**Screen-free coding robot: product brief**

**Who and why**
- Children aged 4 to 7 lay coloured cards on the floor. A small wheeled robot reads them, drives the route, and answers with sound and light.
- Parents buy it from our web shop and want coding play without a tablet.

**Use**
- One obvious start/stop control that a small child can find.
- At least 100 mm/s on a hard floor; starts on and climbs a 10° ramp.
- A 100 mm step ends within 3 mm.
- Exchanges simple signals with a handset or a second robot in view.
- Runs 2.5 hours on a charge and charges by USB-C.

**Size and strength**
- Fits a 100 mm cube and weighs no more than 180 g.
- Takes a child's hand leaning on the crown with 100 N.
- Takes a 50 N finger push on any outside panel or control.
- Stays shut and safe after a 0.85 m fall onto a hard floor.

**Delivery and returns**
- Travels by parcel in a small carton and must start out of the box after six months in a warehouse.
- Our returns desk must be able to change a battery or motor in ten minutes with a screwdriver.

**Safety**
- EN 71-1 and IEC 62115. The battery can be reached only with a tool, and fingers cannot reach gears.

**Volume and price**
- 30,000 a year.
- Shop price €59; factory cost no more than €15.

**Maker**
- A toy moulding plant with hand assembly.
- No mould may need more than two side slides.
- The line has one powered screwdriver set-up, so all screws share one diameter.

---

**1. What the brief asks of the structure**

Three cases set the sizes.
- A hand on the crown presses almost straight over the axle. The wheels must take 100 N, or 50 N each.
- A 50 N finger can push in the side panels, the nose or the button.
- On the 10° ramp, a 150 g robot needs 0.15 × 9.81 × sin 10° = 0.26 N to hold its speed, and must not rear up as it starts.

**2. Two driven wheels and a caster**

Four driven wheels would scrub sideways in every turn and spoil the step count. Two wheels on one axle turn the robot about a known point. A fixed glide under the nose would be cheaper than a caster, but it could catch the edges of loose cards. A 12 mm caster wheel rolls over them.

The caster needs height. I tilt the body 7° nose-up, which lifts it 39.8 × tan 7° = 4.9 mm at the caster, so the base can stay shallow. The keels behind the axle would then come near the floor. They sweep up from a lowest point of 3.3 mm and clear a ramp of 11°.

**3. Driving and counting within 100 mm**

A small geared stepper counts its own steps, but the common 28 mm type turns at about 15 rpm. On a 28 mm wheel that is 22 mm/s. A gear train of our own would need its own tools and would eat into the €15. I buy N20 brushed gearmotors with 100:1 metal gears and encoders.

- **Speed:** 87 rpm × π × 28 mm = 128 mm/s unloaded, on the 3.4 V behind the supply diode.
- **Counting:** 7 pulses × 100 = 700 a wheel turn, or 0.13 mm each.
- **Torque:** starting up the ramp at 0.5 m/s² takes about 12 mN·m a wheel. Roughly 2.3 moves the robot; the rest spins up the rotor, seen through 100². The motor gives 15 rated and 27 at stall.

The motors lie end to end on the axle line. Their gearbox faces are 62 mm apart, and 5 mm remains between the encoder magnets. With the wheels and side grilles outside them, the robot is 90 mm wide.

The wheel sits on the gearbox shaft with no outer bearing. The tyre's middle is 4 mm from the gearbox face, so a leaning hand bends the 3 mm shaft with 50 × 4 = 200 N·mm. Over 2.65 mm³ that is 75 MPa; even mild steel yields above 200. The flat starts 2 mm out, where the bending is half. The dished hub keeps this overhang short.

**4. Where a leaning hand goes**

The dome and base meet at a neat seam with a 0.2 mm gap, so the rim carries nothing. The load runs down four screw bosses into four towers. If they share it equally, 25 N on about 10 mm² at a boss tip is 2.5 MPa, plus the screw's clamping, whose torque must be set; ABS yields at about 40 MPa.

The wheels then push the gearboxes up against their clamps. Each clamp therefore has two screws beside the gearbox, and its bosses stop 0.15 mm under the motor's top so that the screws pull it tight.

**5. A button that stops before its switch**

The switch makes at 1.0 mm and bottoms at 1.5 mm. The cap's skirt lands on the floor of its well in the dome at 1.3 mm, so as drawn a hand loads the dome and not the switch. The 4 mm stem runs in a guide 11.5 mm long, which keeps an off-centre press from jamming.

**6. Reading cards and talking to other robots**

A colour sensor looks down between two white lamps, and a black shield keeps their direct light out of it. The shield does not reach the floor, so the processor must switch the lamps and subtract the room's light.

For the link, a radio module brings its own cost and radio approval. The brief asks only for signals in view, so the price decides for an infrared emitter and receiver behind a dark polycarbonate window. That window blocks visible light, so the status lamp gets its own pale blue lens, welded into it.

The 20 mm speaker sits in the left clamp's wheel arch. The arch separates the cone's front from its back, and the sound leaves through the grille.

**7. Energy, storage and the off switch**

Three AAA cells are 10.5 mm thick, more than the 8.3 mm under the main board, and need a battery door. I use a 600 mAh lithium-polymer pouch, 14 g, low and ahead of the axle, where it helps to hold the nose down. At 3.7 V and 0.8 W it runs 2.22 / 0.8 = 2.8 hours.

Sleeping at 0.15 mA for six months would use 0.15 × 4,380 h = 657 mAh, more than the cell holds. So a slide switch beside the USB-C socket cuts the power. The pouch lies in a smooth tray under foam, squeezed from 3 to 2 mm, which gives as it swells.

**8. Making it at 30,000 a year**

- **Shells, grilles, button cap, hubs, clamps, tray and shield:** moulded ABS. The dome and base walls are mostly 2 mm, drafted to open straight.
- **Openings:** the grille and window openings run out at the seam. Those pieces stand in the base and the dome traps them, with no clips.
- **Slides:** only the speaker clamp, with one, and the caster fork, with two.
- **Caster bearing:** it stands upright to the floor, 7° off the mould's pull, so it is drilled after moulding.
- **Window and lens:** moulded polycarbonate. **Tyres:** moulded TPE, stretched 3 % onto the hubs, whose lugs key them.
- **Caster fork and wheel:** moulded acetal. **Pin and stem:** cold-headed steel; the stem's clip groove is turned.
- **Grille cloth and cell pad:** die-cut. **Four circuit boards:** FR4, with their parts soldered on.
- **Bought:** gearmotors, cell, speaker, switches, connectors, hub retainers, stem clip and 16 tapping screws, all 2 mm.

**9. Assembly and repair**

1. Press the hubs, with their tyres, and their retainers on the motor shafts. Build the caster and clip it into the base.
2. Fit the shield and reader board. Lower in both drives and screw down their clamps, the left with its speaker.
3. Lay in the tray, cell and pad, then screw on the main board.
4. Stand the window board, window and grilles in the base. Fit the button cap, its screw and its board in the dome.
5. Plug in seven leads, the cell last. Only the button's lead goes to the dome; at 110 mm it lets the dome lie beside the base.
6. Close with four screws from below.

No lead crosses a moving joint. For a new cell, take out the four shell screws, unplug the leads and take out the three main-board screws. A motor needs its two clamp screws as well, and lifts out with its wheel, so the spare needs one too.

**10. Check against the brief**

- **100 mm cube:** met; 90 wide, 84 long, 82 high.
- **180 g:** 150 g by estimate; to be weighed.
- **100 mm/s:** 128 mm/s unloaded; loaded speed on a nearly empty cell to be tested.
- **10° ramp:** 12 of the rated 15 mN·m at 0.5 m/s², to be tested. The start leans the weight back 12.9° and the caster lifts at an estimated 13.8°, too close to count as shown: the centre of gravity must be worked out from weighed parts, and the firmware must ramp the speed.
- **3 mm in a 100 mm step:** the encoder is fine enough; slip, gear play and the fitted tyre's true size to be tested.
- **2.5 hours:** 2.8 hours by calculation at an average of 0.8 W; a real play session to be tested.
- **USB-C and start/stop control:** both fitted, the button 16 mm wide and blue on the yellow crown; its firmware is still to be written. **Signals in view:** fitted; range to be tested.
- **100 N on the crown:** shaft and bosses hold by calculation; the dome's skin, the hubs, the gearbox bushes and the clamps to be tested.
- **50 N finger push:** to be tested on shells, grilles, window, lens, button and power knob.
- **0.85 m fall, EN 71-1 and IEC 62115:** to be tested. The cell is behind screws, and the arches shut off the gears.
- **Six months' storage:** the switch removes the sleep current; the cell's own loss to be tested.
- **Parcel:** no carton is designed yet; it must keep the switch off, and the cell needs its UN 38.3 test summary.
- **Ten-minute repair:** to be timed.
- **Two slides a mould, one screw diameter:** met; the caster fork takes two slides, and all 16 screws are 2 mm.
- **€15:** not costed; parts and assembly must be priced at 30,000 a year before release. Bought gearmotors, the infrared link, straight-opening moulds and one screw diameter serve it.

Weak spots still open:
- There is no slip clutch, so a pushed robot turns its gears and motors back. Tooth loads from a shove must be worked out, and a clutch added if they are too high.
- A hand 28 mm ahead of the axle puts about three quarters of its load on the caster, beyond the crown case. The fork, pin and socket must be sized for those 76 N.
- The button has only 0.3 mm between switching and its stop, and 0.2 mm more before the switch bottoms. The tolerances must be summed and the well's floor set to suit.

design.py (build123d, millimetres) builds the pieces and their assembly, and ends with product, the parts list, where each made piece names the folder of its shop programs. Its other words: bodies: what moves as one, the first standing still; joins: how the copies of a body hold; joints: a tree, each at 0 in the pose drawn; holds_by: the pair that keeps a setting, or hand, or load; stops: copies that meet at the end of a range; couples: gears, screws, belts and cables; followers: pushed along until they touch; rolls: how it runs on the floor; cables: drawn only; order: each copy with the way it comes from, and how far; show: about six seconds of the product at work; set: formed after fitting; along: threaded on before the wire is fixed; carries: the load of its use; yearly: how many are made in a year; spec: the ratings, loads, sizes and flows of such a product; drives: what moves each axis; unit: two parts of one bought reducer or screw. Part 1 of 2:

FILE: design.py
"""Palm-sized coding robot: two driven wheels and a caster under a helmet-shaped shell.

The shell and what it carries are drawn in the body's frame: x forward, y along the axle,
z up from the colour seam. BODY stands that frame on the floor, nose up.
"""

import math
from functools import cache

from build123d import *


# Stance
PITCH = 7  # the caster holds the nose up by this angle
WHEEL_R, TRACK, AXLE_X, AXLE_Z = 14, 70, -1.2, -3
SWIVEL_X, TRAIL, CASTER_R = 39.8, 3, 6  # measured on the floor

# Mouldings and screws
WALL, RIB, DRAFT, GAP = 2, 1.3, 0.7, 0.15
BOSS_D, PILOT_D, CLEAR_D = 4.5, 1.6, 2.3
SCREW_D, SCREW_HEAD_D, SCREW_HEAD_H = 2, 3.8, 1.6
SHORT_SCREW, LONG_SCREW = 6, 8

# Helmet
DOME_X = 6.5
DOME_PROFILE = [(39.3, 0), (38.4, 20), (35.5, 35), (27.1, 50), (15.5, 59.2), (0, 62.5)]  # radius, height
DOME_LEAN = 1.5
CREST = 0.8  # the visor's front edge runs out along the mould's pull and does not overhang
CREST_PLAN = [(41.8, 0), (40.3, 9.5), (35.5, 17.6), (31, 19.7), (25, 17.6), (16, 14.8), (5, 12.8), (-9, 12.3), (-21, 10.5), (-26, 0)]
POD_X, POD_Y, POD_HALF, POD_TOP, POD_RISE = 1.2, 44, 17.9, 31.8, 17.2
POD_FLARE, POD_ROUND, POD_BLEND = 13, 2.6, 6
NOSE_PROFILE = [(49.3, 0), (47.7, 14), (44.8, 32)]  # x, height
NOSE_X, NOSE_SWEEP, NOSE_HALF, NOSE_TOP, NOSE_RISE = 48, 100, 16.9, 28.1, 12
NOSE_FLARE, NOSE_ROUND, NOSE_BLEND = 30, 2.4, 2.8

# Seam
REVEAL, SKIRT, LIP_H = 0.2, 0.95, 1.4

# Base: at each height, how far the bowl, the pods' faces, fronts and rears, the chin and its flanks are drawn in
BASE_ROWS = [
    (0, 0, 0, 0, 0, 0, 0),
    (-1.25, 0.05, 0.03, 0.05, 0.05, 0.04, 0.05),
    (-2.5, 0.2, 0.06, 0.1, 0.15, 0.1, 0.2),
    (-3.75, 0.45, 0.09, 0.2, 0.3, 0.22, 0.7),
    (-5, 0.8, 0.12, 0.3, 0.55, 0.5, 2.2),
    (-6.25, 1.25, 0.16, 0.45, 0.9, 0.85, 4.6),
    (-7.5, 1.8, 0.2, 0.7, 1.4, 1, 5.4),
    (-8.75, 2.45, 0.25, 1, 2, 1.15, 6.3),
    (-10, 3.2, 0.35, 1.5, 2.7, 1.4, 7.8),
    (-11.25, 4, 0.55, 2.2, 3.6, 1.9, 8.8),
    (-12.5, 4.8, 1.1, 3.2, 4.6, 2.6, 9.4),
]
BELLY_Z, BELLY_ROUND, KEEL_Z, KEEL_WALL = -10, 1.5, -12.5, 1.5
FLOOR_Z = BELLY_Z + WALL
KEEL_PLAN = [(-45, 28.5), (15, 28.5), (21.8, 38.2)]  # where the pods' keels leave the belly
REAR_SPREAD = 0.03  # as a pod's rear is drawn in, it flares more and so keeps its wall behind the tyre
TAIL_X, TAIL_RISE, TAIL_WALL = -11.2, 13, 1.7  # keels and tail sweep up from here: 3.3 mm over the floor, and clear of an 11 degree ramp
GRIP_COUNT, GRIP_FIRST, GRIP_STEP, GRIP_D = 6, 43.4, 3.6, 2  # degrees from the nose
GRIP_LINE = [(-2, 0.1, 0.35), (-4.7, 0.5, 0.35), (-8.2, -0.9, -0.05)]  # height, degrees aside, depth

# Shell screws
TOWERS = [(x, side * y) for x, y in ((22.9, 26.6), (-16.4, 19.6)) for side in (1, -1)]
TOWER_D, TOWER_BORE, TOWER_SEAT, TOWER_JOINT = 6.8, 4.3, 25, 27

# Grille
GRILLE_HALF, GRILLE_TOP, GRILLE_BOTTOM, GRILLE_CORNER = 12.7, 26.7, -10, 7.5
GRILLE_Y, GRILLE_PLATE, GRILLE_DEPTH, GRILLE_FLANGE = 45, 1.6, 4.7, 1.1
HOLE_D, HOLE_EDGE, HOLE_PITCH, HOLE_ROWS = 2.6, 0.15, 4.1, (3, 5, 5, 5, 5, 5, 5, 3)
GRILLE_PAD, GRILLE_PAD_RUN = 0.45, (-6, -1.5, LIP_H, 7)  # wedges on the flange that bear on the base's lip
CLOTH = 0.3
CLOTH_CORNERS = [(11, -8.6, 6), (10.7, 25, 10.4), (-10.7, 25, 10.4), (-11, -8.6, 6)]  # x, y, radius

# Window and eye
WINDOW_HALF, WINDOW_TOP, WINDOW_RISE, WINDOW_BOTTOM, WINDOW_CORNER = 15, 26.9, 10.5, -3.1, 2.5
WINDOW_PROUD, WINDOW_BACK, WINDOW_FLANGE = 0.8, 41.3, 1.2
EYE_W, EYE_H, EYE_Z, EYE_SEAT = 13.6, 9.6, 13.6, 45  # the status lamp's lens in the infrared-only window
EYE_FLANGE, DIRECTOR_H, WELD_FILM = 1.2, 0.4, 0.17  # the director's melt spreads into a film on the flange

# Button
BUTTON_X, BUTTON_D, BUTTON_TOP, BUTTON_CROWN, BUTTON_TILT = 13.3, 16, 63.6, 24, 11
LEDGE_Z, LEDGE_T, BUTTON_TRAVEL, BUTTON_PLAY = 55, 1.6, 1.3, 0.25  # the cap lands on the floor of its well 0.3 after the switch has made
GUIDE_FOOT, GUIDE_TOP, BUTTON_STEM, GUIDE_BORE, BUTTON_KEY = 47.5, 59, 4, 4.2, 1.2
BUTTON_FLOAT, BUTTON_WASHER = 0.2, 6.5  # the cap's screw rests on the switch, this far under the guide
TACT_BODY, TACT_H, TACT_TOP, TACT_STROKE = 6, 3.5, 5, 1.5  # 6 x 6 long-travel tactile switch
BUTTON_BOSS_Y = 7
GATE_FLAT = 0.4  # a flat on the cap's rear keeps the gate's scar off the wall of its well
BUTTON_BOARD_Z = GUIDE_FOOT - BUTTON_FLOAT - SCREW_HEAD_H - TACT_TOP

# Drive wheel
TYRE_W, TREADS, TREAD_W, TREAD_DEPTH = 6.4, 18, 1.4, 0.7
RIM_D, RIM_WALL, SEAT_W, HUB_BOSS_D, SPOKES, LUG_W, LUG_H = 20, 1.5, 3.2, 6, 6, 4, 0.8
WELL_GAP = 0.8
WELL_Y, WELL_W, WELL_R = (TRACK - TYRE_W) / 2 - WELL_GAP, TYRE_W + 2 * WELL_GAP, WHEEL_R + WELL_GAP
TYRE_STRETCH = 0.03  # the tyre is drawn as moulded, 3 % under its hub
RETAINER_D, RETAINER_H, RETAINER_T = 9.7, 1.3, 0.2  # push-on washer for a 3 mm shaft

# N20 gearmotor with encoder: can and all three gearbox plates lie on the base's floor, the face flush with the wheel well
MOTOR_Y, MOTOR_W, MOTOR_H, GEARBOX_L, CAN_L, GEAR_PLATE, RATIO = WELL_Y, 12, 10, 9, 15, 0.8, 100
SHAFT_D, SHAFT_FLAT, SHAFT_L, FLAT_START = 3, 2.5, 9, 2
ENCODER_T, ENCODER_TOP = 1.2, 8.6
MOTOR_TOP = AXLE_Z + MOTOR_H / 2
CLAMP_T, CLAMP_X, CLAMP_Y, CLAMP_EAR = 2.4, 9.6, 24.5, 2.5
CLAMP_DRAW, SEAT_PLAY = 0.15, 0.1  # the bosses end under the motor's top, so that the screws draw the clamp onto the motor
KEY_Y, KEY_T, KEY_H = 23, 1.6, 0.6  # keys that reach in between the gearbox's plates
RAIL_Y = 14.5

# Wheel arch on each motor clamp: it follows the grille's flange and shuts the pod off from the electronics
ARCH_GROW, ARCH_Y, ARCH_EDGE, ARCH_LEAN = 1, WELL_Y - 0.1 - RIB, GRILLE_Y - GRILLE_DEPTH - 0.1, 0.6
SHELF_Z, SHELF_X = 8.2, -15.3  # behind the arch a shelf reaches over the tyre to the pod's wall
GUSSETS, GUSSET_PITCH, GUSSET_DEPTH = 4, 4, 3

# Caster; heights from the floor
CASTER_W, CASTER_CROWN, FORK_HALF, CHEEK, CHEEK_R = 7.2, 3.2, 5.6, 1.6, 3.1
PIN_D, PIN_BORE, PIN_HEAD_D, PIN_HEAD_H = 2, 1.97, 2.8, 0.5
CROWN_R, CROWN_UNDER, CROWN_TOP, THRUST_Z, THRUST_D = 7.3, 12.7, 15.2, 15.6, 3.2
STEM_BORE, STEM_LEAD_IN, SOCKET_TOP, STEM_FLOAT, STEM_TOP = 2.1, 2.4, 22.6, 0.2, 24.4  # a 2 mm steel stem, greased
CLIP_GROOVE, CLIP_D, CLIP_T = 1.5, 4, 0.4  # DIN 6799 1.5
COLLAR_R, COLLAR_PROUD, COLLAR_SLOPE = 9.3, 0.75, 3

# Cell: a 602540 at its largest, with the protection board folded on its end. The pad is squeezed by a third and leaves room to swell
CELL_X, CELL_Z, CELL_SIZE, PAD_SIZE, PAD_CORNER = 22.5, 0.7, (25.5, 42, 6.3), (16, 30, 3), 3
TRAY_ROOM, TRAY_WALL, TRAY_CORNER, CELL_LEAD_X = (26, 42.6), 1.2, 1.8, 30.5

# Main board
MAIN_Z, MAIN_T, MAIN_HALF, MAIN_FRONT = 9, 1.6, 25.3, 32.5
MAIN_TOP = MAIN_Z + MAIN_T
TRAY_SCREWS, TAIL_SCREW, MAIN_EAR = [(15.2, 25), (15.2, -25)], (-19, 0), 2.7
MAIN_SCREWS = [*TRAY_SCREWS, TAIL_SCREW]
LEAD_SLOT, LEAD_SLOT_X = (12.6, 12), 1.6
PORT_HALF, PORT_TOP, PORT_LEDGE_R = 15.3, 14.2, 37.8
USB_ANGLE, USB_MOUTH_R, USB_SIZE = 168, 38.6, (8.94, 6.8, 3.2)  # USB-C receptacle
USB_RECESS, USB_PLUG = 0.2, (12.35, 6.5)  # a flat for the USB-C plug's largest overmould, which stops 0.45 short of the mouth
SLIDE_ANGLE, SLIDE_FACE_R, SLIDE_SIZE, SLIDE_TRAVEL, KNOB = 193, 36.1, (8.6, 4.4, 4.7), 2, (2, 4, 2)
LAMP_ANGLE = 181.5
# lead: ways, pitch (JST SH 1 mm, JST GH 1.25 mm), x, y, turn of its socket; all surface-mount, so no pin points at the cell
LEADS = {
    "left motor": (6, 1, 0, 13, 0),
    "right motor": (6, 1, 0, -13, 180),
    "window": (5, 1, 27.5, -5.5, 90),
    "reader": (5, 1, 27.5, 10.3, 90),
    "button": (3, 1, 27.5, 2.4, 90),
    "speaker": (2, 1, 1.2, 21.5, 0),
    "cell": (3, 1.25, 27.5, -14.5, 270),
}
SOCKET_SIZE = {1: (3, 2.9, 4.3, 6.3), 1.25: (4.5, 4.25, 4.2, 7.3)}  # by pitch: length beyond the pins, depth, height, mated height
WIRE_D, WIRE_PITCH, WIRE_HOLE = 0.8, 1.5, 0.7  # 28 AWG

# Small boards, shield and speaker
SMALL_T = 1.2
READER_X, READER_Z, READER_SIZE, READER_SCREW_Y = 14, -3.5, (17, 26.4), 10.4
READER_WIRES, READER_LAMP_Y = (-7, 0), 5.3
SHIELD_SIZE, SHIELD_WALL, SHIELD_LIP, SENSOR_ROOM, APERTURE_D = (9.8, 15.8), 1.1, 1, 2.9, 2
FACE_X, FACE_SIZE, FACE_Z, FACE_WIRES = 38.3, (28, 18), 12.5, (-5.5, 6.5)
BUTTON_BOARD_SIZE, BUTTON_WIRES = (17, 19.6), (-6.8, 0)
SPEAKER_D, SPEAKER_RIM, SPEAKER_H, SPEAKER_MOUTH, SPEAKER_SEAT = 20, 2, 4, 17.2, 1.6
SPEAKER_X, SPEAKER_Y, SPEAKER_Z = 0.6, ARCH_Y + 0.25, 15.8


def tan(degrees):
    return math.tan(math.radians(degrees))


BODY = Pos(0, 0, WHEEL_R) * Rot(0, -PITCH, 0) * Pos(-AXLE_X, 0, -AXLE_Z)
SWIVEL = BODY.inverse() * Pos(SWIVEL_X, 0, 0)  # the caster's upright axis, in the body's frame
WELL_X = (SWIVEL * Pos(0, 0, CROWN_UNDER - 0.2)).position.X
CENTRE_BASE = (Align.CENTER, Align.CENTER, Align.MIN)
CENTRE_TOP = (Align.CENTER, Align.CENTER, Align.MAX)


def radial(angle, radius, z=0):
    """A place on the dome's circle whose -y points outward."""
    return Pos(DOME_X, 0, z) * Rot(0, 0, angle) * Pos(radius, 0, 0) * Rot(0, 0, 90)


# ---------------------------------------------------------------- moulding features


def peg(x, y, d, root, tip):
    """A round boss or core pin, d across at its tip and drafted toward its root."""
    way = 1 if tip > root else -1
    return Solid.make_cone(d / 2 + abs(tip - root) * tan(DRAFT), d / 2, abs(tip - root), Plane((x, y, root), z_dir=(0, 0, way)))


def blade(x0, x1, y0, y1, root, tip):
    """A rib or a blade of steel, of this size at its tip and drafted toward its root."""
    grow = 2 * abs(tip - root) * tan(DRAFT)
    centre, length, width = ((x0 + x1) / 2, (y0 + y1) / 2), abs(x1 - x0), abs(y1 - y0)
    return Solid.make_loft([Wire.make_rect(length + g, width + g, Plane((*centre, z))) for z, g in ((root, grow), (tip, 0))], ruled=True)


def pilot(x, y, mouth, end):
    """The hole for a tapping screw, with its lead-in."""
    way = 1 if end > mouth else -1
    lead_in = Solid.make_cone(PILOT_D / 2 + 0.4, PILOT_D / 2 - 0.1, 0.5, Plane((x, y, mouth), z_dir=(0, 0, way)))
    narrow = PILOT_D / 2 - abs(end - mouth) * tan(0.55) / 2
    return Solid.make_cone(PILOT_D - narrow, narrow, abs(end - mouth), Plane((x, y, mouth), z_dir=(0, 0, way))) + lead_in


def arch(half, top, rise, bottom, lean=2):
    """An arch, `half` wide to each side at the seam, whose legs lean in as they rise."""
    slope, spring = tan(lean), top - rise
    foot, knee = (half - slope * bottom, bottom), (half - slope * spring, spring)
    with BuildSketch() as outline:
        with BuildLine():
            Bezier(knee, (half - slope * top, top), (0, top), weights=[1, math.sqrt(0.5), 1])
            Polyline((0, bottom), foot, knee)
            mirror(about=Plane.YZ)
        make_face()
    return outline.sketch.face()


def panel(half, top, rise, bottom, corner, grow=0):
    """An arched panel with round lower corners. It is widest at the seam, so both shells draw off it."""
    half, top, rise, bottom, corner = half + grow, top + grow, rise + grow, bottom - grow, corner + grow
    slope, k = tan(1), [1, math.sqrt(0.5), 1]
    knee, ankle = (half - slope * (top - rise), top - rise), (half + slope * (bottom + corner), bottom + corner)
    with BuildSketch() as outline:
        with BuildLine():
            Bezier(knee, (half - slope * top, top), (0, top), weights=k)
            Polyline(knee, (half, 0), ankle)
            Bezier(ankle, (half + slope * bottom, bottom), (half - corner, bottom), weights=k)
            Line((half - corner, bottom), (0, bottom))
            mirror(about=Plane.YZ)
        make_face()
    return outline.sketch.face()


def grille_outline(grow=0):
    return panel(GRILLE_HALF, GRILLE_TOP, GRILLE_HALF, GRILLE_BOTTOM, GRILLE_CORNER, grow)


def window_outline(grow=0):
    return panel(WINDOW_HALF, WINDOW_TOP, WINDOW_RISE, WINDOW_BOTTOM, WINDOW_CORNER, grow)


def eye(grow, root, tip):
    """The oval of the eye, of this size at its tip and drafted toward its root; its axis is x."""
    ends = ((root, grow + abs(tip - root) * tan(DRAFT)), (tip, grow))
    return Solid.make_loft([Wire([Edge.make_ellipse(EYE_W / 2 + g, EYE_H / 2 + g, Plane.YZ.offset(x))]) for x, g in ends], ruled=True)


def drafted(near, far):
    """The solid between two outlines."""
    return Solid.make_loft([near.outer_wire(), far.outer_wire()], ruled=True)


# ---------------------------------------------------------------- the skin


@cache
def dome_body(inset=0, foot=0):
    """The egg that the helmet grows from."""
    ways = [(-tan(DOME_LEAN), 1), (-1, 0)]
    with BuildPart() as egg:
        with BuildSketch(Plane.XZ.shift_origin((DOME_X, 0, 0))):
            with BuildLine():
                line = Spline(DOME_PROFILE, tangents=ways, mode=Mode.PRIVATE)
                marks = [line @ (k / 8) + (line % (k / 8)).rotate(Axis.Z, 90) * inset for k in range(9)]
                marks[0] = Vector(marks[0].X + tan(DOME_LEAN) * (marks[0].Y + foot), -foot)
                Spline(marks, tangents=ways)
                Polyline(marks[-1], (0, -foot), marks[0])
            make_face()
        revolve(axis=Axis((DOME_X, 0, 0), (0, 0, 1)))
    return egg.part


@cache
def nose_drum(inset):
    """All that lies behind the nose's face, which is convex both ways and leans back."""
    axis = Axis((NOSE_PROFILE[0][0] - NOSE_SWEEP, 0, 0), (0, 0, 1))
    with BuildPart() as drum:
        with BuildSketch(Plane(Pos(axis.position) * Rot(0, 0, -25) * Plane.XZ.location)):
            with BuildLine():
                arc = ThreePointArc(*[(x - inset - axis.position.X, z) for x, z in NOSE_PROFILE], mode=Mode.PRIVATE)
                marks = [(arc.arc_center.X + math.sqrt(arc.radius**2 - (z - arc.arc_center.Y) ** 2), z) for z in (-8, 14, 42)]
                ThreePointArc(*marks)
                Polyline(marks[2], (NOSE_SWEEP / 2, 42), (NOSE_SWEEP / 2, -8), marks[0])
            make_face()
        revolve(axis=axis, revolution_arc=50)
    return drum.part


def nose_arch(x, inset, bottom, slope=0):
    """The nose's section at x; slope lowers its shoulders."""
    more = (NOSE_X - x) * tan(NOSE_FLARE) - inset / math.cos(math.radians(NOSE_FLARE))
    return arch(NOSE_HALF + more, NOSE_TOP + more, NOSE_RISE + more + slope, bottom)


@cache
def helmet(inset=0):
    """The dome with its two pods and its nose blended in; with an inset, the room inside it."""
    foot = 4
    with BuildPart() as pod:
        for y in (POD_Y + 1, POD_Y - 24):
            more = (POD_Y - y) * tan(POD_FLARE) - inset
            add(Plane.XZ.offset(-y) * Pos(POD_X, 0) * arch(POD_HALF + more, POD_TOP + more, POD_RISE + more, -foot - 1))
        loft(ruled=True)
        split(bisect_by=Plane((0, POD_Y - inset, 0), z_dir=(0, 1, tan(1))), keep=Keep.BOTTOM)
        fillet([e for e in pod.faces().sort_by(Axis.Y)[-1].edges() if e.center().Z > -foot], max(POD_ROUND - inset, 1))
    with BuildPart() as nose:
        for x in (NOSE_X + 5, NOSE_X - 15):
            add(Plane.YZ.offset(x) * nose_arch(x, inset, -foot - 1))
        loft(ruled=True)
        add(nose_drum(inset), mode=Mode.INTERSECT)
        fillet([e for e in nose.faces().sort_by(Axis.X)[-1].edges() if e.center().Z > -foot], max(NOSE_ROUND - inset, 1))
    egg = dome_body(inset, foot)
    lobes = [(pod.part, POD_BLEND), (pod.part.mirror(Plane.XZ), POD_BLEND), (nose.part, NOSE_BLEND)]
    with BuildPart() as whole:
        add([egg, *(lobe for lobe, _ in lobes)])
        split(bisect_by=Plane.XY.offset(0.5 - foot))
        for lobe, radius in lobes:
            middles = [(e, e @ 0.5) for e in whole.edges() if e.length > 0.01]
            creases = [e for e, p in middles if p.Z > 1 - foot and all(s.shell().distance_to(p) < 1e-3 for s in (egg, lobe))]
            fillet(creases, radius + inset)
    return whole.part


@cache
def crest():
    """The raised band that runs over the crown and widens into a visor."""
    ring = CREST_PLAN[::-1] + [(x, -y) for x, y in CREST_PLAN[1:-1]]
    with BuildPart() as band:
        for z, size in ((26, 1.01), (68, 0.965)):
            with BuildSketch(Plane.XY.offset(z)):
                with BuildLine():
                    Spline([(DOME_X + (x - DOME_X) * size, y * size) for x, y in ring], periodic=True)
                make_face()
        loft(ruled=True)
        add(dome_body(-CREST), mode=Mode.INTERSECT)
        fillet([e for e in band.edges() if e.length > 60 and (e @ 0.5).Z > 30], 0.6)
    return band.part


@cache
def plan(inset=0, bowl=0, side=0, front=0, rear=0, chin=0, flank=0):
    """The shell's outline at the seam, or lower down, where its parts are drawn in."""
    radius, flare, slope = DOME_PROFILE[0][0] - bowl - inset, tan(POD_FLARE), tan(NOSE_FLARE)
    y = POD_Y - side - inset
    half = POD_HALF - inset + flare * (POD_Y - y)
    x0, x1, depth = POD_X - half + rear, POD_X + half - front, 28
    pod = [(x1 + depth * flare, y - depth), (x1, y), (x0, y), (x0 - depth * (flare + REAR_SPREAD * rear), y - depth)]
    sweep, axis_x = NOSE_SWEEP - inset, NOSE_PROFILE[0][0] - NOSE_SWEEP - chin
    nose_half = NOSE_HALF - flank - inset / math.cos(math.radians(NOSE_FLARE))
    with BuildSketch() as nose:
        flanks = [(x, nose_half + (NOSE_X - x) * slope) for x in (NOSE_X + 5, NOSE_X - 18)]
        Polygon(*flanks, *[(x, -w) for x, w in flanks[::-1]], align=None)
        with Locations((axis_x, 0)):
            add(Face(Wire.make_circle(sweep)), rotation=180, mode=Mode.INTERSECT)
    with BuildSketch() as outline:
        with Locations((DOME_X, 0)):
            Circle(radius)
        Polygon(*pod, *[(x, -w) for x, w in pod[::-1]], align=None)
        add(nose.sketch)
        corners = [Vector(v) for v in outline.vertices()]
        rounds = {(True, False): POD_BLEND + inset, (True, True): NOSE_BLEND + inset, (False, False): max(POD_ROUND - inset, 1), (False, True): max(NOSE_ROUND - inset, 1)}
        for kind, size in rounds.items():  # kind: on the bowl, at the nose
            spots = [c for c in corners if (abs(math.hypot(c.X - DOME_X, c.Y) - radius) < 1e-3, c.X > 30) == kind]
            fillet([v for v in outline.vertices() if any((Vector(v) - s).length < 1e-4 for s in spots)], size)
    return outline.sketch.face()


@cache
def tub(inset=0):
    """The base as one smooth body; with an inset, the room inside it."""
    with BuildPart() as body:
        for z, *drawn_in in BASE_ROWS:
            add(Pos(0, 0, z) * plan(inset, *drawn_in))
        loft()
    return body.part


def belly(z, grow):
    """The area between and ahead of the keels."""
    (x0, y0), (x1, y1), (x2, y2) = KEEL_PLAN
    half = [(x0, y0 + grow), (x1 - grow / 2, y1 + grow), (x2 - grow / 2, y2 + grow), (60, y2 + grow)]
    return Face(Wire.make_polygon([(x, y, z) for x, y in [(x, -y) for x, y in half] + half[::-1]]))


def tail(lift=0):
    """The plane along which keels and tail sweep up."""
    return Plane(Pos(TAIL_X, 0, KEEL_Z) * Rot(0, TAIL_RISE, 0)).offset(lift)


def grip(angle):
    """One of the short curved flutes in the base's flank. It runs out at its foot, so that the cavity draws off it."""
    marks = []
    for z, aside, depth in GRIP_LINE:
        above, below = next(pair for pair in zip(BASE_ROWS, BASE_ROWS[1:]) if pair[1][0] <= z)
        slope = (below[1] - above[1]) / (above[0] - below[0])
        out = Vector(1, -slope).normalized() * (GRIP_D / 2 - depth)
        marks.append(radial(angle + aside, DOME_PROFILE[0][0] - above[1] - slope * (above[0] - z) + out.X, z + out.Y).position)
    with BuildPart() as flute:
        with BuildLine():
            spine = ThreePointArc(*marks)
        with BuildSketch(Plane(spine @ 0, x_dir=(spine % 0).cross(marks[0] - Vector(DOME_X, 0, marks[0].Z)).cross(spine % 0), z_dir=spine % 0)):
            Circle(GRIP_D / 2)
        sweep()
        fillet(flute.faces().sort_by(Axis.Z)[-1].edges(), GRIP_D * 0.45)
    return flute.part


@cache
def dome_skin():
    with BuildPart() as skin:
        add([helmet(), crest()])
        split(bisect_by=Plane.XY.offset(REVEAL))
    return skin.part


@cache
def base_skin():
    """The base's outside, with the hollows that open downward."""
    with BuildPart() as skin:
        add(tub())
        add(drafted(belly(BELLY_Z, 0), belly(KEEL_Z - 0.5, 1.5)), mode=Mode.SUBTRACT)
        fillet(skin.faces().filter_by(Plane.XY).sort_by(Axis.Z)[-2].edges().filter_by(GeomType.LINE, reverse=True), BELLY_ROUND)
        grips = [grip(GRIP_FIRST + k * GRIP_STEP) for k in range(GRIP_COUNT)]
        add(both_sides(grips), mode=Mode.SUBTRACT)
        split(bisect_by=tail())
        # collar round the caster
        underside = Plane(Pos(WELL_X, 0, BELLY_Z - COLLAR_PROUD) * Rot(0, COLLAR_SLOPE, 0))
        add(peg(WELL_X, 0, 2 * COLLAR_R, BELLY_Z + 1.5, BELLY_Z - 2 * COLLAR_PROUD).split(underside))
    return skin.part


def openings():
    """The ways through the shell for both grilles and the window."""
    side = Solid.extrude(Plane.XZ.offset(POD_Y - 4) * Pos(POD_X, 0) * grille_outline(GAP), (0, -6, 0))
    return [side, side.mirror(Plane.XZ), Solid.extrude(Plane.YZ.offset(WINDOW_BACK) * window_outline(GAP), (12, 0, 0))]


def port_notch(grow=0):
    """The notch in the dome's rear that the base's port wall fills."""
    half, top = PORT_HALF + grow, PORT_TOP + grow
    corners = [(-half, -1), (half, -1), (half - 0.7, top), (0.7 - half, top)]
    return Solid.extrude(Face(Wire.make_polygon([(-40, y, z) for y, z in corners])), (16, 0, 0))


def screw_wells():
    return [peg(x, y, TOWER_BORE, BELLY_Z - 1, TOWER_SEAT) for x, y in TOWERS]


def caster_well():
    """The room for the fork's crown, under a ceiling that is level with the floor, and the cored start of its bearing."""
    well = peg(WELL_X, 0, 2 * CROWN_R + 1.9, KEEL_Z, FLOOR_Z + 3).split(Plane(SWIVEL * Pos(0, 0, THRUST_Z)), Keep.BOTTOM)
    middle = (SWIVEL * Pos(0, 0, THRUST_Z + 2)).position
    return well + peg(middle.X, 0, STEM_BORE - 0.9, FLOOR_Z - 1, middle.Z + 2.4)


def motor_seat(y0, y1, round_sides):
    """The room for a gearmotor in a rib: square for its gearbox, round-sided for its can."""
    half, bottom = MOTOR_W / 2 + SEAT_PLAY, AXLE_Z - MOTOR_H / 2
    with BuildPart() as seat:
        with BuildSketch(Plane.XZ.shift_origin((AXLE_X, 0, 0)).offset(-y1)):
            start = AXLE_Z if round_sides else bottom
            Polygon((-half, start), (half, start), (half + 0.13, MOTOR_TOP - 0.8), (half + 0.7, MOTOR_TOP + 0.5), (-half - 0.7, MOTOR_TOP + 0.5), (-half - 0.13, MOTOR_TOP - 0.8), align=None)
            if round_sides:
                with Locations((0, AXLE_Z)):
                    Circle(half)
                with Locations((0, bottom)):
                    Rectangle(MOTOR_W, 3, align=(Align.CENTER, Align.MAX), mode=Mode.SUBTRACT)
        extrude(amount=y1 - y0)
    return seat.part


def both_sides(solids):
    return [s for one in solids for s in (one, one.mirror(Plane.XZ))]


# ---------------------------------------------------------------- shell


@cache
def dome_room():
    """The room inside the dome, less all that hangs from its ceiling."""
    high = BUTTON_TOP + 2
    with BuildPart() as room:
        add(helmet(WALL))
        # bosses for the shell screws
        add([peg(x, y, BOSS_D - 0.2, high, TOWER_JOINT) for x, y in TOWERS], mode=Mode.SUBTRACT)
        for x, y in TOWERS:
            outward = Pos(x, y) * Rot(0, 0, math.degrees(math.atan2(y, x - DOME_X)))
            add(outward * blade(1.5, 10, -0.5, 0.5, 50, TOWER_JOINT + 1.5), mode=Mode.SUBTRACT)
        add([pilot(x, y, TOWER_JOINT, TOWER_JOINT + 8.5) for x, y in TOWERS])
        # the button's well, with the stem's guide and the board's bosses under its floor
        bosses = [(BUTTON_X, s * BUTTON_BOSS_Y) for s in (1, -1)]
        add(peg(BUTTON_X, 0, BUTTON_D + 2 * (BUTTON_PLAY + RIB), high, LEDGE_Z - LEDGE_T), mode=Mode.SUBTRACT)
        add(peg(BUTTON_X, 0, GUIDE_BORE + 2.4, LEDGE_Z, GUIDE_FOOT), mode=Mode.SUBTRACT)
        add([peg(x, y, BOSS_D - 0.2, LEDGE_Z, BUTTON_BOARD_Z) for x, y in bosses], mode=Mode.SUBTRACT)
        add([pilot(x, y, BUTTON_BOARD_Z, BUTTON_BOARD_Z + 10) for x, y in bosses])
        # ramped ribs that come down behind the window's flange and keep the window board down
        tip = FACE_Z + FACE_SIZE[1] / 2 + 0.5
        ramp = Plane(Pos(FACE_X + SMALL_T + 0.2, 0, tip) * Rot(0, -67, 0))
        add(both_sides([blade(FACE_X - 1, WINDOW_BACK - 0.2, 3.5, 4.5, 42, tip).split(ramp)]), mode=Mode.SUBTRACT)
    return room.part


def dome_rebate():
    """The step inside the rim that takes the base's lip."""
    return Solid.extrude(Pos(0, 0, -1) * plan(SKIRT), (0, 0, 1 + LIP_H + 0.3))


@cache
def button_well():
    """The room for the cap, open to the top: its floor is the cap's stop. The guide and a key stand in it."""
    with BuildPart() as well:
        add(peg(BUTTON_X, 0, BUTTON_D + 2 * BUTTON_PLAY - 0.15, BUTTON_TOP + 2, LEDGE_Z))
        add(peg(BUTTON_X, 0, GUIDE_BORE + 2.7, LEDGE_Z - 1, GUIDE_TOP), mode=Mode.SUBTRACT)
        add(blade(BUTTON_X - BUTTON_D / 2 + 2.2, BUTTON_X, -BUTTON_KEY / 2, BUTTON_KEY / 2, LEDGE_Z - 1, GUIDE_TOP), mode=Mode.SUBTRACT)
        add(peg(BUTTON_X, 0, GUIDE_BORE, GUIDE_TOP + 1, GUIDE_FOOT))
        with Locations((BUTTON_X, 0, GUIDE_TOP)):
            Cone(GUIDE_BORE / 2, GUIDE_BORE / 2 + 0.45, 0.45, align=CENTRE_TOP)
    return well.part


@cache
def make_dome():
    with BuildPart() as dome:
        add(dome_skin())
        add(dome_room(), mode=Mode.SUBTRACT)
        add(dome_rebate(), mode=Mode.SUBTRACT)
        add([*openings(), port_notch(), button_well()], mode=Mode.SUBTRACT)
    return dome.part


@cache
def base_moulding():
    root, flange_y, face_half = FLOOR_Z - 0.5, GRILLE_Y - GRILLE_DEPTH, FACE_SIZE[0] / 2
    gearbox_back, seat_top, arch_front = MOTOR_Y - GEARBOX_L, MOTOR_TOP - CLAMP_DRAW, POD_X + GRILLE_HALF + ARCH_GROW
    within = tub(WALL / 2) + Solid.extrude(Pos(0, 0, -1) * plan(WALL), (0, 0, FACE_Z + 1))
    with BuildPart() as room:
        add(tub(WALL))
        split(bisect_by=Plane.XY.offset(KEEL_Z + KEEL_WALL))
        add(drafted(belly(FLOOR_Z, 2.7), belly(KEEL_Z, 2.8)), mode=Mode.SUBTRACT)
        split(bisect_by=tail(TAIL_WALL))
    with BuildPart() as ties:  # ribs that end in the wall
        with BuildPart(mode=Mode.PRIVATE) as wall:  # the wheel well's walls rise to the clamp's arch; the inner one fits round the gearbox's front plate
            add(blade(-30, 35, ARCH_Y, ARCH_Y + RIB, root, seat_top))
            with Locations((SHELF_X - 1.8 - 30, 0, -0.3), (arch_front + 30, 0, -0.3)):
                Box(60, 80, 10, align=CENTRE_BASE, mode=Mode.SUBTRACT)
            add(blade(arch_front - RIB + 0.1, arch_front + 0.1, ARCH_Y + 0.3, ARCH_EDGE - 0.2, KEEL_Z + 1, seat_top))
            add(motor_seat(WELL_Y - 3, WELL_Y + 1, False), mode=Mode.SUBTRACT)
            x, y = TOWERS[0]  # webs to the front tower leave no knife edge in the steel
            add(blade(x - 3.2, x + 3.2, y + 1, WELL_Y - 0.8, root, -0.6))
            add(Pos(x, y) * Rot(0, 0, math.degrees(math.atan2(y, x - DOME_X))) * blade(1, 8, -2, 2, root, FLOOR_Z + 2.5))
        add(both_sides([wall.part]))
        with BuildPart(mode=Mode.PRIVATE) as post:  # slotted: it holds the window board and backs the window's flange
            add(blade(FACE_X - 1.25, WINDOW_BACK - 0.2, face_half - 1.3, face_half + 1.5, root, FACE_Z - 1))
            add(blade(FACE_X - GAP, FACE_X + SMALL_T + GAP, 0, face_half + 0.25, FACE_Z, FACE_Z - FACE_SIZE[1] / 2), mode=Mode.SUBTRACT)
            add(blade(WINDOW_BACK - 2, WINDOW_BACK - 0.4, face_half, 24, root, -2))
        add(both_sides([post.part]))
        add(both_sides([blade(POD_X - 6, POD_X + 6, WELL_Y + WELL_W - 1, flange_y - 0.1, KEEL_Z + 1, FLOOR_Z - 0.3)]))
        add(within, mode=Mode.INTERSECT)
    with BuildPart() as cradle:  # a closed pocket round one gearbox, and a rail that guides the can and carries the cell's tray
        side = MOTOR_W / 2 + SEAT_PLAY + RIB + 0.1
        add(blade(AXLE_X - side, AXLE_X + side, gearbox_back - 0.15 - RIB, ARCH_Y + 0.5, root, seat_top))
        add(blade(AXLE_X - side, FACE_X - 1, RAIL_Y - RIB / 2, RAIL_Y + RIB / 2, root, CELL_Z - TRAY_WALL))
        add([motor_seat(RAIL_Y - 2, gearbox_back, True), motor_seat(gearbox_back - 0.1, WELL_Y, False)], mode=Mode.SUBTRACT)
        add(blade(AXLE_X - 2, AXLE_X + 2, KEY_Y, KEY_Y + KEY_T, root, FLOOR_Z + KEY_H))
        for s in (1, -1):
            add(peg(AXLE_X + s * CLAMP_X, CLAMP_Y, BOSS_D, root, seat_top))
            add(blade(AXLE_X + s * (side - 0.5), AXLE_X + s * CLAMP_X, CLAMP_Y - 1.4, CLAMP_Y + 1.4, root, seat_top))
            add(pilot(AXLE_X + s * CLAMP_X, CLAMP_Y, seat_top, FLOOR_Z + 0.5), mode=Mode.SUBTRACT)
    with BuildPart() as towers:  # their cups centre the dome's bosses
        add([peg(x, y, TOWER_D, root, TOWER_JOINT + 1) for x, y in TOWERS])
        with Locations(*[(x, y, root) for x, y in TOWERS[:2]]):  # the front pair flares at its foot
            Cone(TOWER_D / 2 + 1.5, TOWER_D / 2, 4, align=CENTRE_BASE)
        with Locations(*[(x, y, TOWER_JOINT) for x, y in TOWERS]):
            Cone(BOSS_D / 2, BOSS_D / 2 + 0.3, 1, align=CENTRE_BASE, mode=Mode.SUBTRACT)
            Cylinder(CLEAR_D / 2, 6, mode=Mode.SUBTRACT)
    with BuildPart() as lip:
        extrude(plan(SKIRT + GAP), amount=LIP_H, dir=(0, 0, 1))
        extrude(plan(WALL), amount=LIP_H, dir=(0, 0, 1), mode=Mode.SUBTRACT)
    with BuildPart() as port:  # wall for the charging socket, its lamp and the power switch
        rim = DOME_PROFILE[0][0]
        with BuildSketch(Plane.XZ.shift_origin((DOME_X, 0, 0))):
            Polygon((rim - WALL, 0), (rim, 0), (rim - 0.35, PORT_TOP + 1), (PORT_LEDGE_R + 0.06, PORT_TOP + 1), (PORT_LEDGE_R, MAIN_Z), (rim - WALL + 0.1, MAIN_Z), align=None)
        revolve(axis=Axis((DOME_X, 0, 0), (0, 0, 1)))
        add(port_notch(-GAP), mode=Mode.INTERSECT)
        for angle, width, z in ((USB_ANGLE, USB_SIZE[0] + 0.7, MAIN_TOP - 0.3), (SLIDE_ANGLE, KNOB[0] + SLIDE_TRAVEL + 1, MAIN_TOP + 0.8), (LAMP_ANGLE, 1.2, PORT_TOP - 2)):
            add(radial(angle, rim) * blade(-width / 2, width / 2, -2, 3, PORT_TOP + 1, z), mode=Mode.SUBTRACT)
        flat, foot = USB_PLUG[0] / 2 + 0.4, MAIN_TOP + (USB_SIZE[2] - USB_PLUG[1]) / 2 - 0.4
        add(radial(USB_ANGLE, USB_MOUTH_R + USB_RECESS) * blade(-flat, flat, -2, 0, PORT_TOP + 1, foot), mode=Mode.SUBTRACT)
    with BuildPart() as base:
        add(base_skin())
        add(room.part, mode=Mode.SUBTRACT)
        add([lip.part, port.part])
        add(openings(), mode=Mode.SUBTRACT)
        add([ties.part, *both_sides([cradle.part])])
        # wheel wells
        with BuildPart(mode=Mode.PRIVATE) as well:
            with BuildSketch(Plane.XZ.offset(-WELL_Y - WELL_W)):
                with Locations((AXLE_X, AXLE_Z)):
                    Circle(WELL_R)
                    Rectangle(2 * WELL_R, 5, align=(Align.CENTER, Align.MIN))
                for land, side in ((0.7, Align.MIN), (1.5, Align.MAX)):  # blunt lips in front and behind
                    with Locations((AXLE_X, KEEL_Z + land)):
                        Rectangle(math.sqrt(WELL_R**2 - (AXLE_Z - KEEL_Z - land + 0.1) ** 2), 3, align=(side, Align.MAX))
            extrude(amount=WELL_W)
            add(blade(-20, 20, WELL_Y + 0.06, WELL_Y + WELL_W - 0.12, -4, KEEL_Z - 1), mode=Mode.INTERSECT)
        add(both_sides([well.part]), mode=Mode.SUBTRACT)
        add(towers.part)
        add(screw_wells(), mode=Mode.SUBTRACT)
        # posts for the main board, the cell's tray and the reader board, and the reader's opening
        posts = [(*TAIL_SCREW, MAIN_Z, MAIN_Z - 9), *[(x, y, MAIN_Z - RIB, MAIN_Z - 10) for x, y in TRAY_SCREWS]]
        posts += [(READER_X, s * READER_SCREW_Y, READER_Z, FLOOR_Z - 0.8) for s in (1, -1)]
        add([peg(x, y, BOSS_D - 0.4, root, top) for x, y, top, _ in posts])
        add([pilot(*post) for post in posts], mode=Mode.SUBTRACT)
        with Locations((READER_X, 0, BELLY_Z - 1)):
            Box(SHIELD_SIZE[0] + 2 * GAP, SHIELD_SIZE[1] + 2 * GAP, WALL + 2, align=CENTRE_BASE, mode=Mode.SUBTRACT)
        # caster socket
        with BuildPart(mode=Mode.PRIVATE) as socket:
            with BuildSketch(Plane.XZ):
                Polygon((0, 8), (CROWN_R + 3.5, 8), (CROWN_R + 1.9, THRUST_Z + 1.6), (STEM_BORE / 2 + 2, THRUST_Z + 1.6), (STEM_BORE / 2 + 1.25, SOCKET_TOP), (0, SOCKET_TOP), align=None)
            revolve(axis=Axis.Z)
        add((SWIVEL * socket.part) & within.split(Plane.XY.offset(root)))
        add(caster_well(), mode=Mode.SUBTRACT)
    return base.part


@cache
def make_base():
    with BuildPart() as base:
        add(base_moulding())
        # the stem's bearing is upright to the floor, and so is drilled after moulding
        with Locations(SWIVEL * Pos(0, 0, THRUST_Z) * Rot(180, 0, 0)):
            CounterSinkHole(STEM_BORE / 2, STEM_LEAD_IN / 2, SOCKET_TOP - THRUST_Z + 1, 90)
    return base.part


@cache
def make_grille():
    """Its face is z = 0, the seam y = 0."""
    back = GRILLE_FLANGE - GRILLE_DEPTH
    middle = (GRILLE_TOP + GRILLE_BOTTOM) / 2
    with BuildPart() as grille:
        add(drafted(Pos(0, 0, back) * grille_outline(0.05), grille_outline()))
        fillet(grille.faces().sort_by(Axis.Z)[-1].edges(), 0.6)
        # flange behind the shell's wall, chamfered for the dome; its wedges stand it upright in the base
        with BuildPart(mode=Mode.PRIVATE) as flange:
            extrude(Pos(0, 0, -GRILLE_DEPTH) * grille_outline(1.2), amount=GRILLE_FLANGE - 0.3, dir=(0, 0, 1))
            add(drafted(Pos(0, 0, back - 0.3) * grille_outline(1.2), Pos(0, 0, back) * grille_outline(0.85)))
            with BuildSketch(Plane.YZ):
                Polygon(*zip(GRILLE_PAD_RUN, (back, back + GRILLE_PAD, back + GRILLE_PAD, back)), align=None)
            extrude(amount=GRILLE_HALF + 0.7, both=True)
            split(bisect_by=Plane.XZ.offset(-KEEL_Z - KEEL_WALL - GAP), keep=Keep.BOTTOM)
        add(flange.part)
        add(drafted(Pos(0, 0, -GRILLE_DEPTH) * grille_outline(-1.1), Pos(0, 0, -GRILLE_PLATE) * grille_outline(-1.15)), mode=Mode.SUBTRACT)
        for row, count in enumerate(HOLE_ROWS):
            with Locations((0, middle + (row - (len(HOLE_ROWS) - 1) / 2) * HOLE_PITCH, 0)):
                with GridLocations(HOLE_PITCH, 0, count, 1):
                    Cone(HOLE_D / 2 - 0.03, HOLE_D / 2, GRILLE_PLATE, align=CENTRE_TOP, mode=Mode.SUBTRACT)
                    Cone(HOLE_D / 2 - HOLE_EDGE, HOLE_D / 2 + HOLE_EDGE, 2 * HOLE_EDGE, align=CENTRE_TOP, mode=Mode.SUBTRACT)
    return grille.part


def make_grille_cloth():
    """Black cloth behind the holes: it passes sound and keeps grit out."""
    with BuildPart() as cloth:
        with BuildSketch() as outline:
            Polygon(*[corner[:2] for corner in CLOTH_CORNERS], align=None)
            fillet(outline.vertices().group_by(Axis.Y)[0], CLOTH_CORNERS[0][2])
            fillet(outline.vertices().group_by(Axis.Y)[-1], CLOTH_CORNERS[1][2])
        extrude(amount=CLOTH)
    return cloth.part


@cache
def window_skin():
    with BuildPart() as skin:
        add(drafted(Plane.YZ.offset(WINDOW_BACK) * window_outline(0.05), Plane.YZ.offset(NOSE_X + 6) * window_outline(-0.1)))
        add(nose_drum(-WINDOW_PROUD), mode=Mode.INTERSECT)
        fillet(skin.faces().sort_by(Axis.X)[-1].edges(), 0.9)
        # flange that bears on the inside of the nose
        extrude(Plane.YZ.offset(WINDOW_BACK) * nose_arch(WINDOW_BACK + WINDOW_FLANGE, WALL + GAP, -1.2, 1), amount=WINDOW_FLANGE, dir=(1, 0, 0))
    return skin.part


@cache
def make_window():
    far = NOSE_X + 6
    with BuildPart() as hollow:
        add(drafted(Plane.YZ.offset(WINDOW_BACK) * window_outline(-1.2), Plane.YZ.offset(far) * window_outline(-1.35)))
        add(nose_drum(WALL - WINDOW_PROUD), mode=Mode.INTERSECT)
    with BuildPart() as window:
        add(window_skin())
        add(hollow.part, mode=Mode.SUBTRACT)
        # the lower edge is open over the caster's socket
        with Locations((WINDOW_BACK, 0, 0)):
            Box(2 * 4.5, 17, 10, mode=Mode.SUBTRACT)
        # sleeve that the eye's flange is welded to
        add((Pos(0, 0, EYE_Z) * eye(1.25, far, EYE_SEAT)) & nose_drum(0))
        add(Pos(0, 0, EYE_Z) * eye(0.05, EYE_SEAT - 1, far), mode=Mode.SUBTRACT)
    return window.part


def eye_lens_body(land):
    """The status lamp's oval diffuser, flush with the window; its axis is y = z = 0, and its flange's face lies at x = land."""
    far, face = NOSE_X + 6, Pos(0, 0, -EYE_Z)
    with BuildPart() as lens:
        add(eye(-0.05, land, far))
        add(face * nose_drum(-WINDOW_PROUD), mode=Mode.INTERSECT)
        with BuildSketch(Plane.YZ.offset(EYE_SEAT - EYE_FLANGE)):  # welding flange
            Ellipse(EYE_W / 2 + 1.2, EYE_H / 2 + 1.2)
        extrude(amount=land - EYE_SEAT + EYE_FLANGE)
        add(eye(-1.3, EYE_SEAT - EYE_FLANGE, far) & (face * nose_drum(1.5 - WINDOW_PROUD)), mode=Mode.SUBTRACT)
    return lens.part


@cache
def make_eye_lens():
    return eye_lens_body(EYE_SEAT)


@cache
def eye_lens_blank():
    """The lens as moulded: a 90 degree energy director runs round its flange and melts into the weld."""
    def oval(x, grow):
        return Face(Wire([Edge.make_ellipse(EYE_W / 2 + 0.65 + grow, EYE_H / 2 + 0.65 + grow, Plane.YZ.offset(x))]))

    land = EYE_SEAT - WELD_FILM
    with BuildPart() as director:
        add(drafted(oval(land, DIRECTOR_H + 0.04), oval(land + DIRECTOR_H, 0.04)))
        add(drafted(oval(land, -DIRECTOR_H - 0.04), oval(land + DIRECTOR_H, -0.04)), mode=Mode.SUBTRACT)
    with BuildPart() as blank:
        add([eye_lens_body(land), director.part])
    return blank.part


@cache
def make_button_cap():
    crown = Pos(0, 0, BUTTON_TOP) * Rot(0, BUTTON_TILT, 0) * Pos(0, 0, -BUTTON_CROWN) * Rot(90, 0, 90)
    foot, tip = LEDGE_Z + BUTTON_TRAVEL, GUIDE_FOOT - BUTTON_FLOAT
    with BuildPart() as cap:
        add(peg(0, 0, BUTTON_D - 0.2, foot, BUTTON_TOP + 2))
        split(bisect_by=Plane((GATE_FLAT - BUTTON_D / 2, 0, foot), z_dir=(1, 0, -tan(DRAFT))))
        add(crown * Solid.make_sphere(BUTTON_CROWN), mode=Mode.INTERSECT)
        fillet(cap.faces().filter_by(GeomType.SPHERE).edges(), 0.4)
        # hollow, with two ribs astride the well's key, and a stem for the screw that keeps the cap in and presses the switch
        with BuildPart(mode=Mode.PRIVATE) as hollow:
            add(peg(0, 0, BUTTON_D - 2.9, foot, BUTTON_TOP + 2) & (crown * Solid.make_sphere(BUTTON_CROWN - 1.6)))
            add(both_sides([blade(-BUTTON_D / 2, -GUIDE_BORE, BUTTON_KEY / 2 + 0.2, BUTTON_KEY / 2 + 1.2, BUTTON_TOP, foot)]), mode=Mode.SUBTRACT)
        add(hollow.part, mode=Mode.SUBTRACT)
        add(peg(0, 0, BUTTON_STEM, BUTTON_TOP - 1, tip))
        chamfer(cap.faces().sort_by(Axis.Z)[0].edges(), 0.25)
        add(pilot(0, 0, tip, tip + 13), mode=Mode.SUBTRACT)
    return cap.part


# ---------------------------------------------------------------- running gear


def lugs():
    """The lugs that key a tyre to its hub."""
    with BuildPart() as ring:
        with BuildSketch():
            with PolarLocations(RIM_D / 2, SPOKES):
                Rectangle(3, LUG_W)
            Circle(RIM_D / 2 + LUG_H, mode=Mode.INTERSECT)
            Circle(RIM_D / 2 - 1, mode=Mode.SUBTRACT)
        extrude(amount=1, both=True)
    return ring.part


@cache
def make_hub():
    """Open toward the gearbox; z points outward from the tyre's middle."""
    half, r, web = TYRE_W / 2, RIM_D / 2, 1.5
    boss = MOTOR_Y + FLAT_START - TRACK / 2
    lean = half * tan(DRAFT)
    with BuildPart() as hub:
        with BuildSketch(Plane.XZ):
            Polygon(
                (0, boss), (HUB_BOSS_D / 2, boss), (HUB_BOSS_D / 2 + lean, half - web), (r - RIM_WALL - lean, half - web),
                (r - RIM_WALL + lean, -half), (r - 0.4, -half), (r - lean, 0.4 - half), (r, -SEAT_W / 2), (r, SEAT_W / 2), (r - lean, half - 0.4), (r - 0.4, half), (0, half),
                align=None,
            )
        revolve(axis=Axis.Z)
        add(lugs())
        with PolarLocations(0, SPOKES):
            add(blade(HUB_BOSS_D / 2 - 0.5, r - 1, -0.55, 0.55, half - 1, boss + 1))
        # 3 mm D bore, 0.04 tight on the N20's shaft
        with BuildSketch(Plane.XY.offset(boss)):
            Circle(SHAFT_D / 2 - 0.02)
            with Locations((0, SHAFT_FLAT - SHAFT_D / 2 - 0.02)):
                Rectangle(SHAFT_D, 1, align=(Align.CENTER, Align.MIN), mode=Mode.SUBTRACT)
        extrude(amount=half - boss, mode=Mode.SUBTRACT)
        chamfer(hub.faces().filter_by(Plane.XY).sort_by_distance((0, 0, boss))[0].inner_wires()[0].edges(), 0.3)
    return hub.part


@cache
def make_tyre():
    half, bore = TYRE_W / 2, RIM_D / 2 * (1 - TYRE_STRETCH)
    with BuildPart() as tyre:
        with BuildSketch(Plane.XZ) as section:
            Polygon((bore, -half), (WHEEL_R - 0.1, -half), (WHEEL_R, 0), (WHEEL_R - 0.1, half), (bore, half), align=None)
            fillet([v for v in section.vertices() if abs(v.Y) > 1], 0.5)
        revolve(axis=Axis.Z)
        add(lugs(), mode=Mode.SUBTRACT)
        # block tread: the notches of one shoulder lie between those of the other
        for side, start in ((1, 0), (-1, 180 / TREADS)):
            with PolarLocations(0, TREADS, start):
                add(blade(WHEEL_R - TREAD_DEPTH, WHEEL_R + 1, -TREAD_W / 2, TREAD_W / 2, side * (half + 0.5), side * 0.3), mode=Mode.SUBTRACT)
    return tyre.part


def arch_outline(inset=0):
    half = GRILLE_HALF + ARCH_GROW - inset
    return Plane.XZ.offset(2 - ARCH_Y) * Pos(POD_X, 0) * arch(half, GRILLE_TOP + ARCH_GROW - inset, half, MOTOR_TOP, 1)


@cache
def wheel_arch():
    """The outside of the left pod's arch and shelf, and the room under them."""
    depth, top = ARCH_EDGE - ARCH_Y, GRILLE_TOP + 3
    with BuildPart() as skin:
        extrude(arch_outline(), amount=depth + 3, dir=(0, 1, 0))
        add(blade(SHELF_X - 4, 0, ARCH_Y - 1, ARCH_EDGE + 1, MOTOR_TOP, SHELF_Z + RIB))
        plans = []
        for z, lean, rear in ((MOTOR_TOP, 0, SHELF_X), (top, (top - MOTOR_TOP) * tan(ARCH_LEAN), SHELF_X + 1)):
            corners = [(rear - depth * tan(POD_FLARE), ARCH_Y + lean), (20, ARCH_Y + lean), (20, ARCH_EDGE - lean), (rear, ARCH_EDGE - lean)]
            plans.append(Face(Wire.make_polygon([(x, y, z) for x, y in corners])))
        add(drafted(*plans), mode=Mode.INTERSECT)
    with BuildPart() as room:
        extrude(arch_outline(RIB), amount=depth + 3, dir=(0, 1, 0))
        add(blade(SHELF_X - 4, 0, ARCH_Y - 1, ARCH_EDGE + 1, MOTOR_TOP, SHELF_Z))
        split(bisect_by=Plane((0, ARCH_Y + RIB, MOTOR_TOP), z_dir=(0, 1, -tan(ARCH_LEAN))))
        add(skin.part, mode=Mode.INTERSECT)
    return skin.part, room.part

@cache
def clamp_body():
    """What both clamps share, on the left side: a plate on the can and all three gearbox plates, and the wheel arch."""
    skin, room = wheel_arch()
    tail_end, ear, outer = RAIL_Y - 1.5, CLAMP_Y - CLAMP_EAR, ARCH_Y + RIB / 2
    half = [(MOTOR_W / 2 + 1.5, tail_end), (MOTOR_W / 2 + 1.5, ear), (CLAMP_X + CLAMP_EAR, ear), (CLAMP_X + CLAMP_EAR, outer)]
    with BuildPart() as clamp:
        with BuildSketch(Plane.XY.shift_origin((AXLE_X, 0, 0)).offset(MOTOR_TOP)) as outline:
            Polygon(*half, *[(-x, y) for x, y in half[::-1]], align=None)
            fillet([v for v in outline.vertices() if abs(v.X) > CLAMP_X and v.Y < CLAMP_Y], CLAMP_EAR)
            fillet([v for v in outline.vertices() if abs(v.X) < CLAMP_X - 1], 1)
            with Locations((CLAMP_X, CLAMP_Y), (-CLAMP_X, CLAMP_Y)):
                Circle(CLEAR_D / 2, mode=Mode.SUBTRACT)
        extrude(amount=CLAMP_T)
        add(skin - room)
        # cheeks beside the can, and a key between the gearbox's plates
        with Locations((AXLE_X, 0, MOTOR_TOP)):
            add([blade(s * (MOTOR_W / 2 + 0.2), s * (MOTOR_W / 2 + 1.35), RAIL_Y + 1.2, MOTOR_Y - GEARBOX_L - 2.2, 0.5, -5) for s in (1, -1)])
            add(blade(-2, 2, KEY_Y, KEY_Y + KEY_T, 0.5, -KEY_H))
    return clamp.part


@cache
def make_motor_clamp():
    """The right motor's clamp; gussets brace its arch against a push on the grille."""
    foot = MOTOR_TOP + CLAMP_T - 0.5
    slope = Plane((0, ARCH_Y - GUSSET_DEPTH, foot), z_dir=(0, 1, -tan(11)))
    with BuildPart() as clamp:
        add(clamp_body())
        add([blade(AXLE_X + x - 0.5, AXLE_X + x + 0.5, ARCH_Y - 5, ARCH_Y + 0.6, foot, GRILLE_TOP - 4).split(slope) for x in row(GUSSETS, GUSSET_PITCH)])
        mirror(about=Plane.XZ, mode=Mode.REPLACE)
    return clamp.part


def speaker_seat(reach=SPEAKER_SEAT + 1):
    """The round seat for the speaker's rim, and the mouth through the arch's wall."""
    with BuildPart() as seat:
        with BuildSketch(Plane.XY.shift_origin((SPEAKER_X, SPEAKER_Y, 0)).offset(SPEAKER_Z)):
            r, mouth = SPEAKER_D / 2 + 0.1, SPEAKER_MOUTH / 2
            Polygon((0, -reach), (r + 0.1, -reach), (r + 0.1, -SPEAKER_SEAT - 0.3), (r, 0), (mouth, 0), (mouth - 0.05, 2), (0, 2), align=None)
        revolve(axis=Axis((SPEAKER_X, 0, SPEAKER_Z), (0, 1, 0)))
    return seat.part


@cache
def make_speaker_clamp():
    """The left motor's clamp. Its arch is the speaker's baffle: the cone's front plays through the pod and all 36 holes, its back into the shut dome."""
    r = SPEAKER_D / 2 + RIB
    face = Plane((0, SPEAKER_Y - SPEAKER_SEAT, SPEAKER_Z), z_dir=(0, 1, -tan(ARCH_LEAN)))
    with BuildPart() as pad:
        extrude(Plane.XZ.offset(-SPEAKER_Y - 0.4) * Pos(SPEAKER_X, SPEAKER_Z) * arch(r, r, r - 0.3, MOTOR_TOP - SPEAKER_Z, DRAFT), amount=SPEAKER_SEAT + 1, dir=(0, -1, 0))
        split(bisect_by=face)
    with BuildPart() as clamp:
        add([clamp_body(), pad.part])
        add(speaker_seat(), mode=Mode.SUBTRACT)
    return clamp.part


def fork_gap():
    """The room between the fork's cheeks."""
    inner = FORK_HALF - CHEEK - 0.1
    return blade(-12, 12, -inner, inner, 1, CROWN_TOP)


@cache
def make_caster_fork():
    """Its stem is the z axis, the floor z = 0."""
    with BuildPart() as fork:
        with BuildSketch(Plane.XZ.offset(FORK_HALF - CHEEK - 0.2)):
            with BuildLine():
                nose, heel = (3.6, CROWN_UNDER + 1), (-4.2, CROWN_UNDER + 1)
                ends = [Vector(-TRAIL, CASTER_R) + Vector(CHEEK_R, 0).rotate(Axis.Z, a) for a in (165, 270, 333)]
                ThreePointArc(*ends)
                Polyline(ends[2], nose, heel, ends[0])
            make_face()
        extrude(amount=CHEEK + 0.2, taper=2 * DRAFT)
        fillet([e for e in fork.faces().sort_by(Axis.Y)[0].edges() if e.center().Z < CROWN_UNDER], 0.7)
        mirror(about=Plane.XZ)
        add(fork_gap(), mode=Mode.SUBTRACT)
        # crown and thrust ring, with the stem's bore
        with BuildSketch(Plane.XZ):
            r, ring = PIN_BORE / 2, THRUST_D / 2
            Polygon((r + 0.15, CROWN_UNDER), (CROWN_R, CROWN_UNDER), (CROWN_R + 0.03, CROWN_TOP), (ring + 0.4, CROWN_TOP), (ring, THRUST_Z), (r, THRUST_Z), (r, CROWN_UNDER + 0.15), align=None)
        revolve(axis=Axis.Z)
        with Locations((-TRAIL, 0, CASTER_R)):
            Cylinder(PIN_BORE / 2, 2 * FORK_HALF + 2, rotation=(90, 0, 0), mode=Mode.SUBTRACT)
    return fork.part


@cache
def make_caster_wheel():
    half, bore = CASTER_W / 2, PIN_D / 2 + 0.12
    with BuildPart() as wheel:
        with BuildSketch(Plane.XZ):
            with BuildLine():
                shoulder = CASTER_R - CASTER_CROWN + 0.5
                Bezier((CASTER_R, 0), (CASTER_R, half), (shoulder, half), weights=[1, math.sqrt(0.5), 1])
                # cored out behind the cheeks
                Polyline((shoulder, half), (3.05, half), (3, 0.9), (2.15, 0.9), (2.1, half + 0.15), (bore + 0.2, half + 0.15), (bore + 0.04, half - 0.15), (bore, 0))
                mirror(about=Plane.XZ)
            make_face()
        revolve(axis=Axis.Z)
    return wheel.part


PIN_L, STEM_L = 2 * FORK_HALF + 0.1, STEM_TOP - CROWN_UNDER
GROOVE_AT = SOCKET_TOP + STEM_FLOAT - CROWN_UNDER  # from the stem's head
GROOVE_W = CLIP_T + 0.05


def pin_profile(length):
    r, head = PIN_D / 2, PIN_HEAD_D / 2
    return [(0, -length), (r - 0.2, -length), (r, 0.3 - length), (r, 0), (head, 0), (head, PIN_HEAD_H - 0.2), (head - 0.3, PIN_HEAD_H), (0, PIN_HEAD_H)]


def make_caster_pin():
    """Knurled under its head, where it is pressed into the fork."""
    with BuildPart() as pin:
        with BuildSketch(Plane.XZ):
            Polygon(*pin_profile(PIN_L), align=None)
        revolve(axis=Axis.Z)
    return pin.part


def make_caster_stem():
    """Pressed up through the fork's crown on a knurl, and grooved for the clip above the socket."""
    with BuildPart() as stem:
        with BuildSketch(Plane.XZ):
            Polygon(*pin_profile(STEM_L), align=None)
            with Locations((CLIP_GROOVE / 2, -GROOVE_AT)):
                Rectangle(1, GROOVE_W, align=(Align.MIN, Align.MAX), mode=Mode.SUBTRACT)
        revolve(axis=Axis.Z)
    return stem.part


# ---------------------------------------------------------------- boards, shield and pad


def make_light_shield():
    """A lamp's chamber on each side of the sensor's. Through its aperture the sensor sees a 9 mm spot, all of which both lamps light; the belly is z = 0."""
    (length, width), top = SHIELD_SIZE, READER_Z - BELLY_Z - 0.1
    x, y = length / 2 - SHIELD_WALL - 0.05, width / 2 - SHIELD_WALL - 0.05
    with BuildPart() as shield:
        add(blade(-length / 2, length / 2, -width / 2, width / 2, WALL, -SHIELD_LIP))
        add(blade(-length / 2, length / 2, -width / 2, width / 2, WALL, top))
        with BuildSketch(Plane.XY.offset(WALL)):
            RectangleRounded(length + 2.4, width - 2, 1)
        extrude(amount=RIB)
        add(blade(-x, x, -y, y, -SHIELD_LIP, WALL), mode=Mode.SUBTRACT)
        add(both_sides([blade(-x, x, SENSOR_ROOM / 2 + SHIELD_WALL, y, top, WALL)]), mode=Mode.SUBTRACT)
        add(blade(-x, x, -SENSOR_ROOM / 2, SENSOR_ROOM / 2, top, WALL + 1), mode=Mode.SUBTRACT)
        add(peg(0, 0, APERTURE_D, WALL + 1, WALL), mode=Mode.SUBTRACT)
    return shield.part


@cache
def tray_body(grow, bottom):
    """The cell's room, or with a wall grown round it the tray's outside; both are drafted up to the main board."""
    with BuildPart() as body:
        for z in (bottom, MAIN_Z):
            more = grow + (z - CELL_Z) * tan(DRAFT)
            with BuildSketch(Plane.XY.shift_origin((CELL_X, 0, 0)).offset(z)):
                RectangleRounded(TRAY_ROOM[0] + 2 * more, TRAY_ROOM[1] + 2 * more, TRAY_CORNER + more)
        loft(ruled=True)
        fillet(body.faces().sort_by(Axis.Z)[0].edges(), 0.25 + grow)
    return body.part
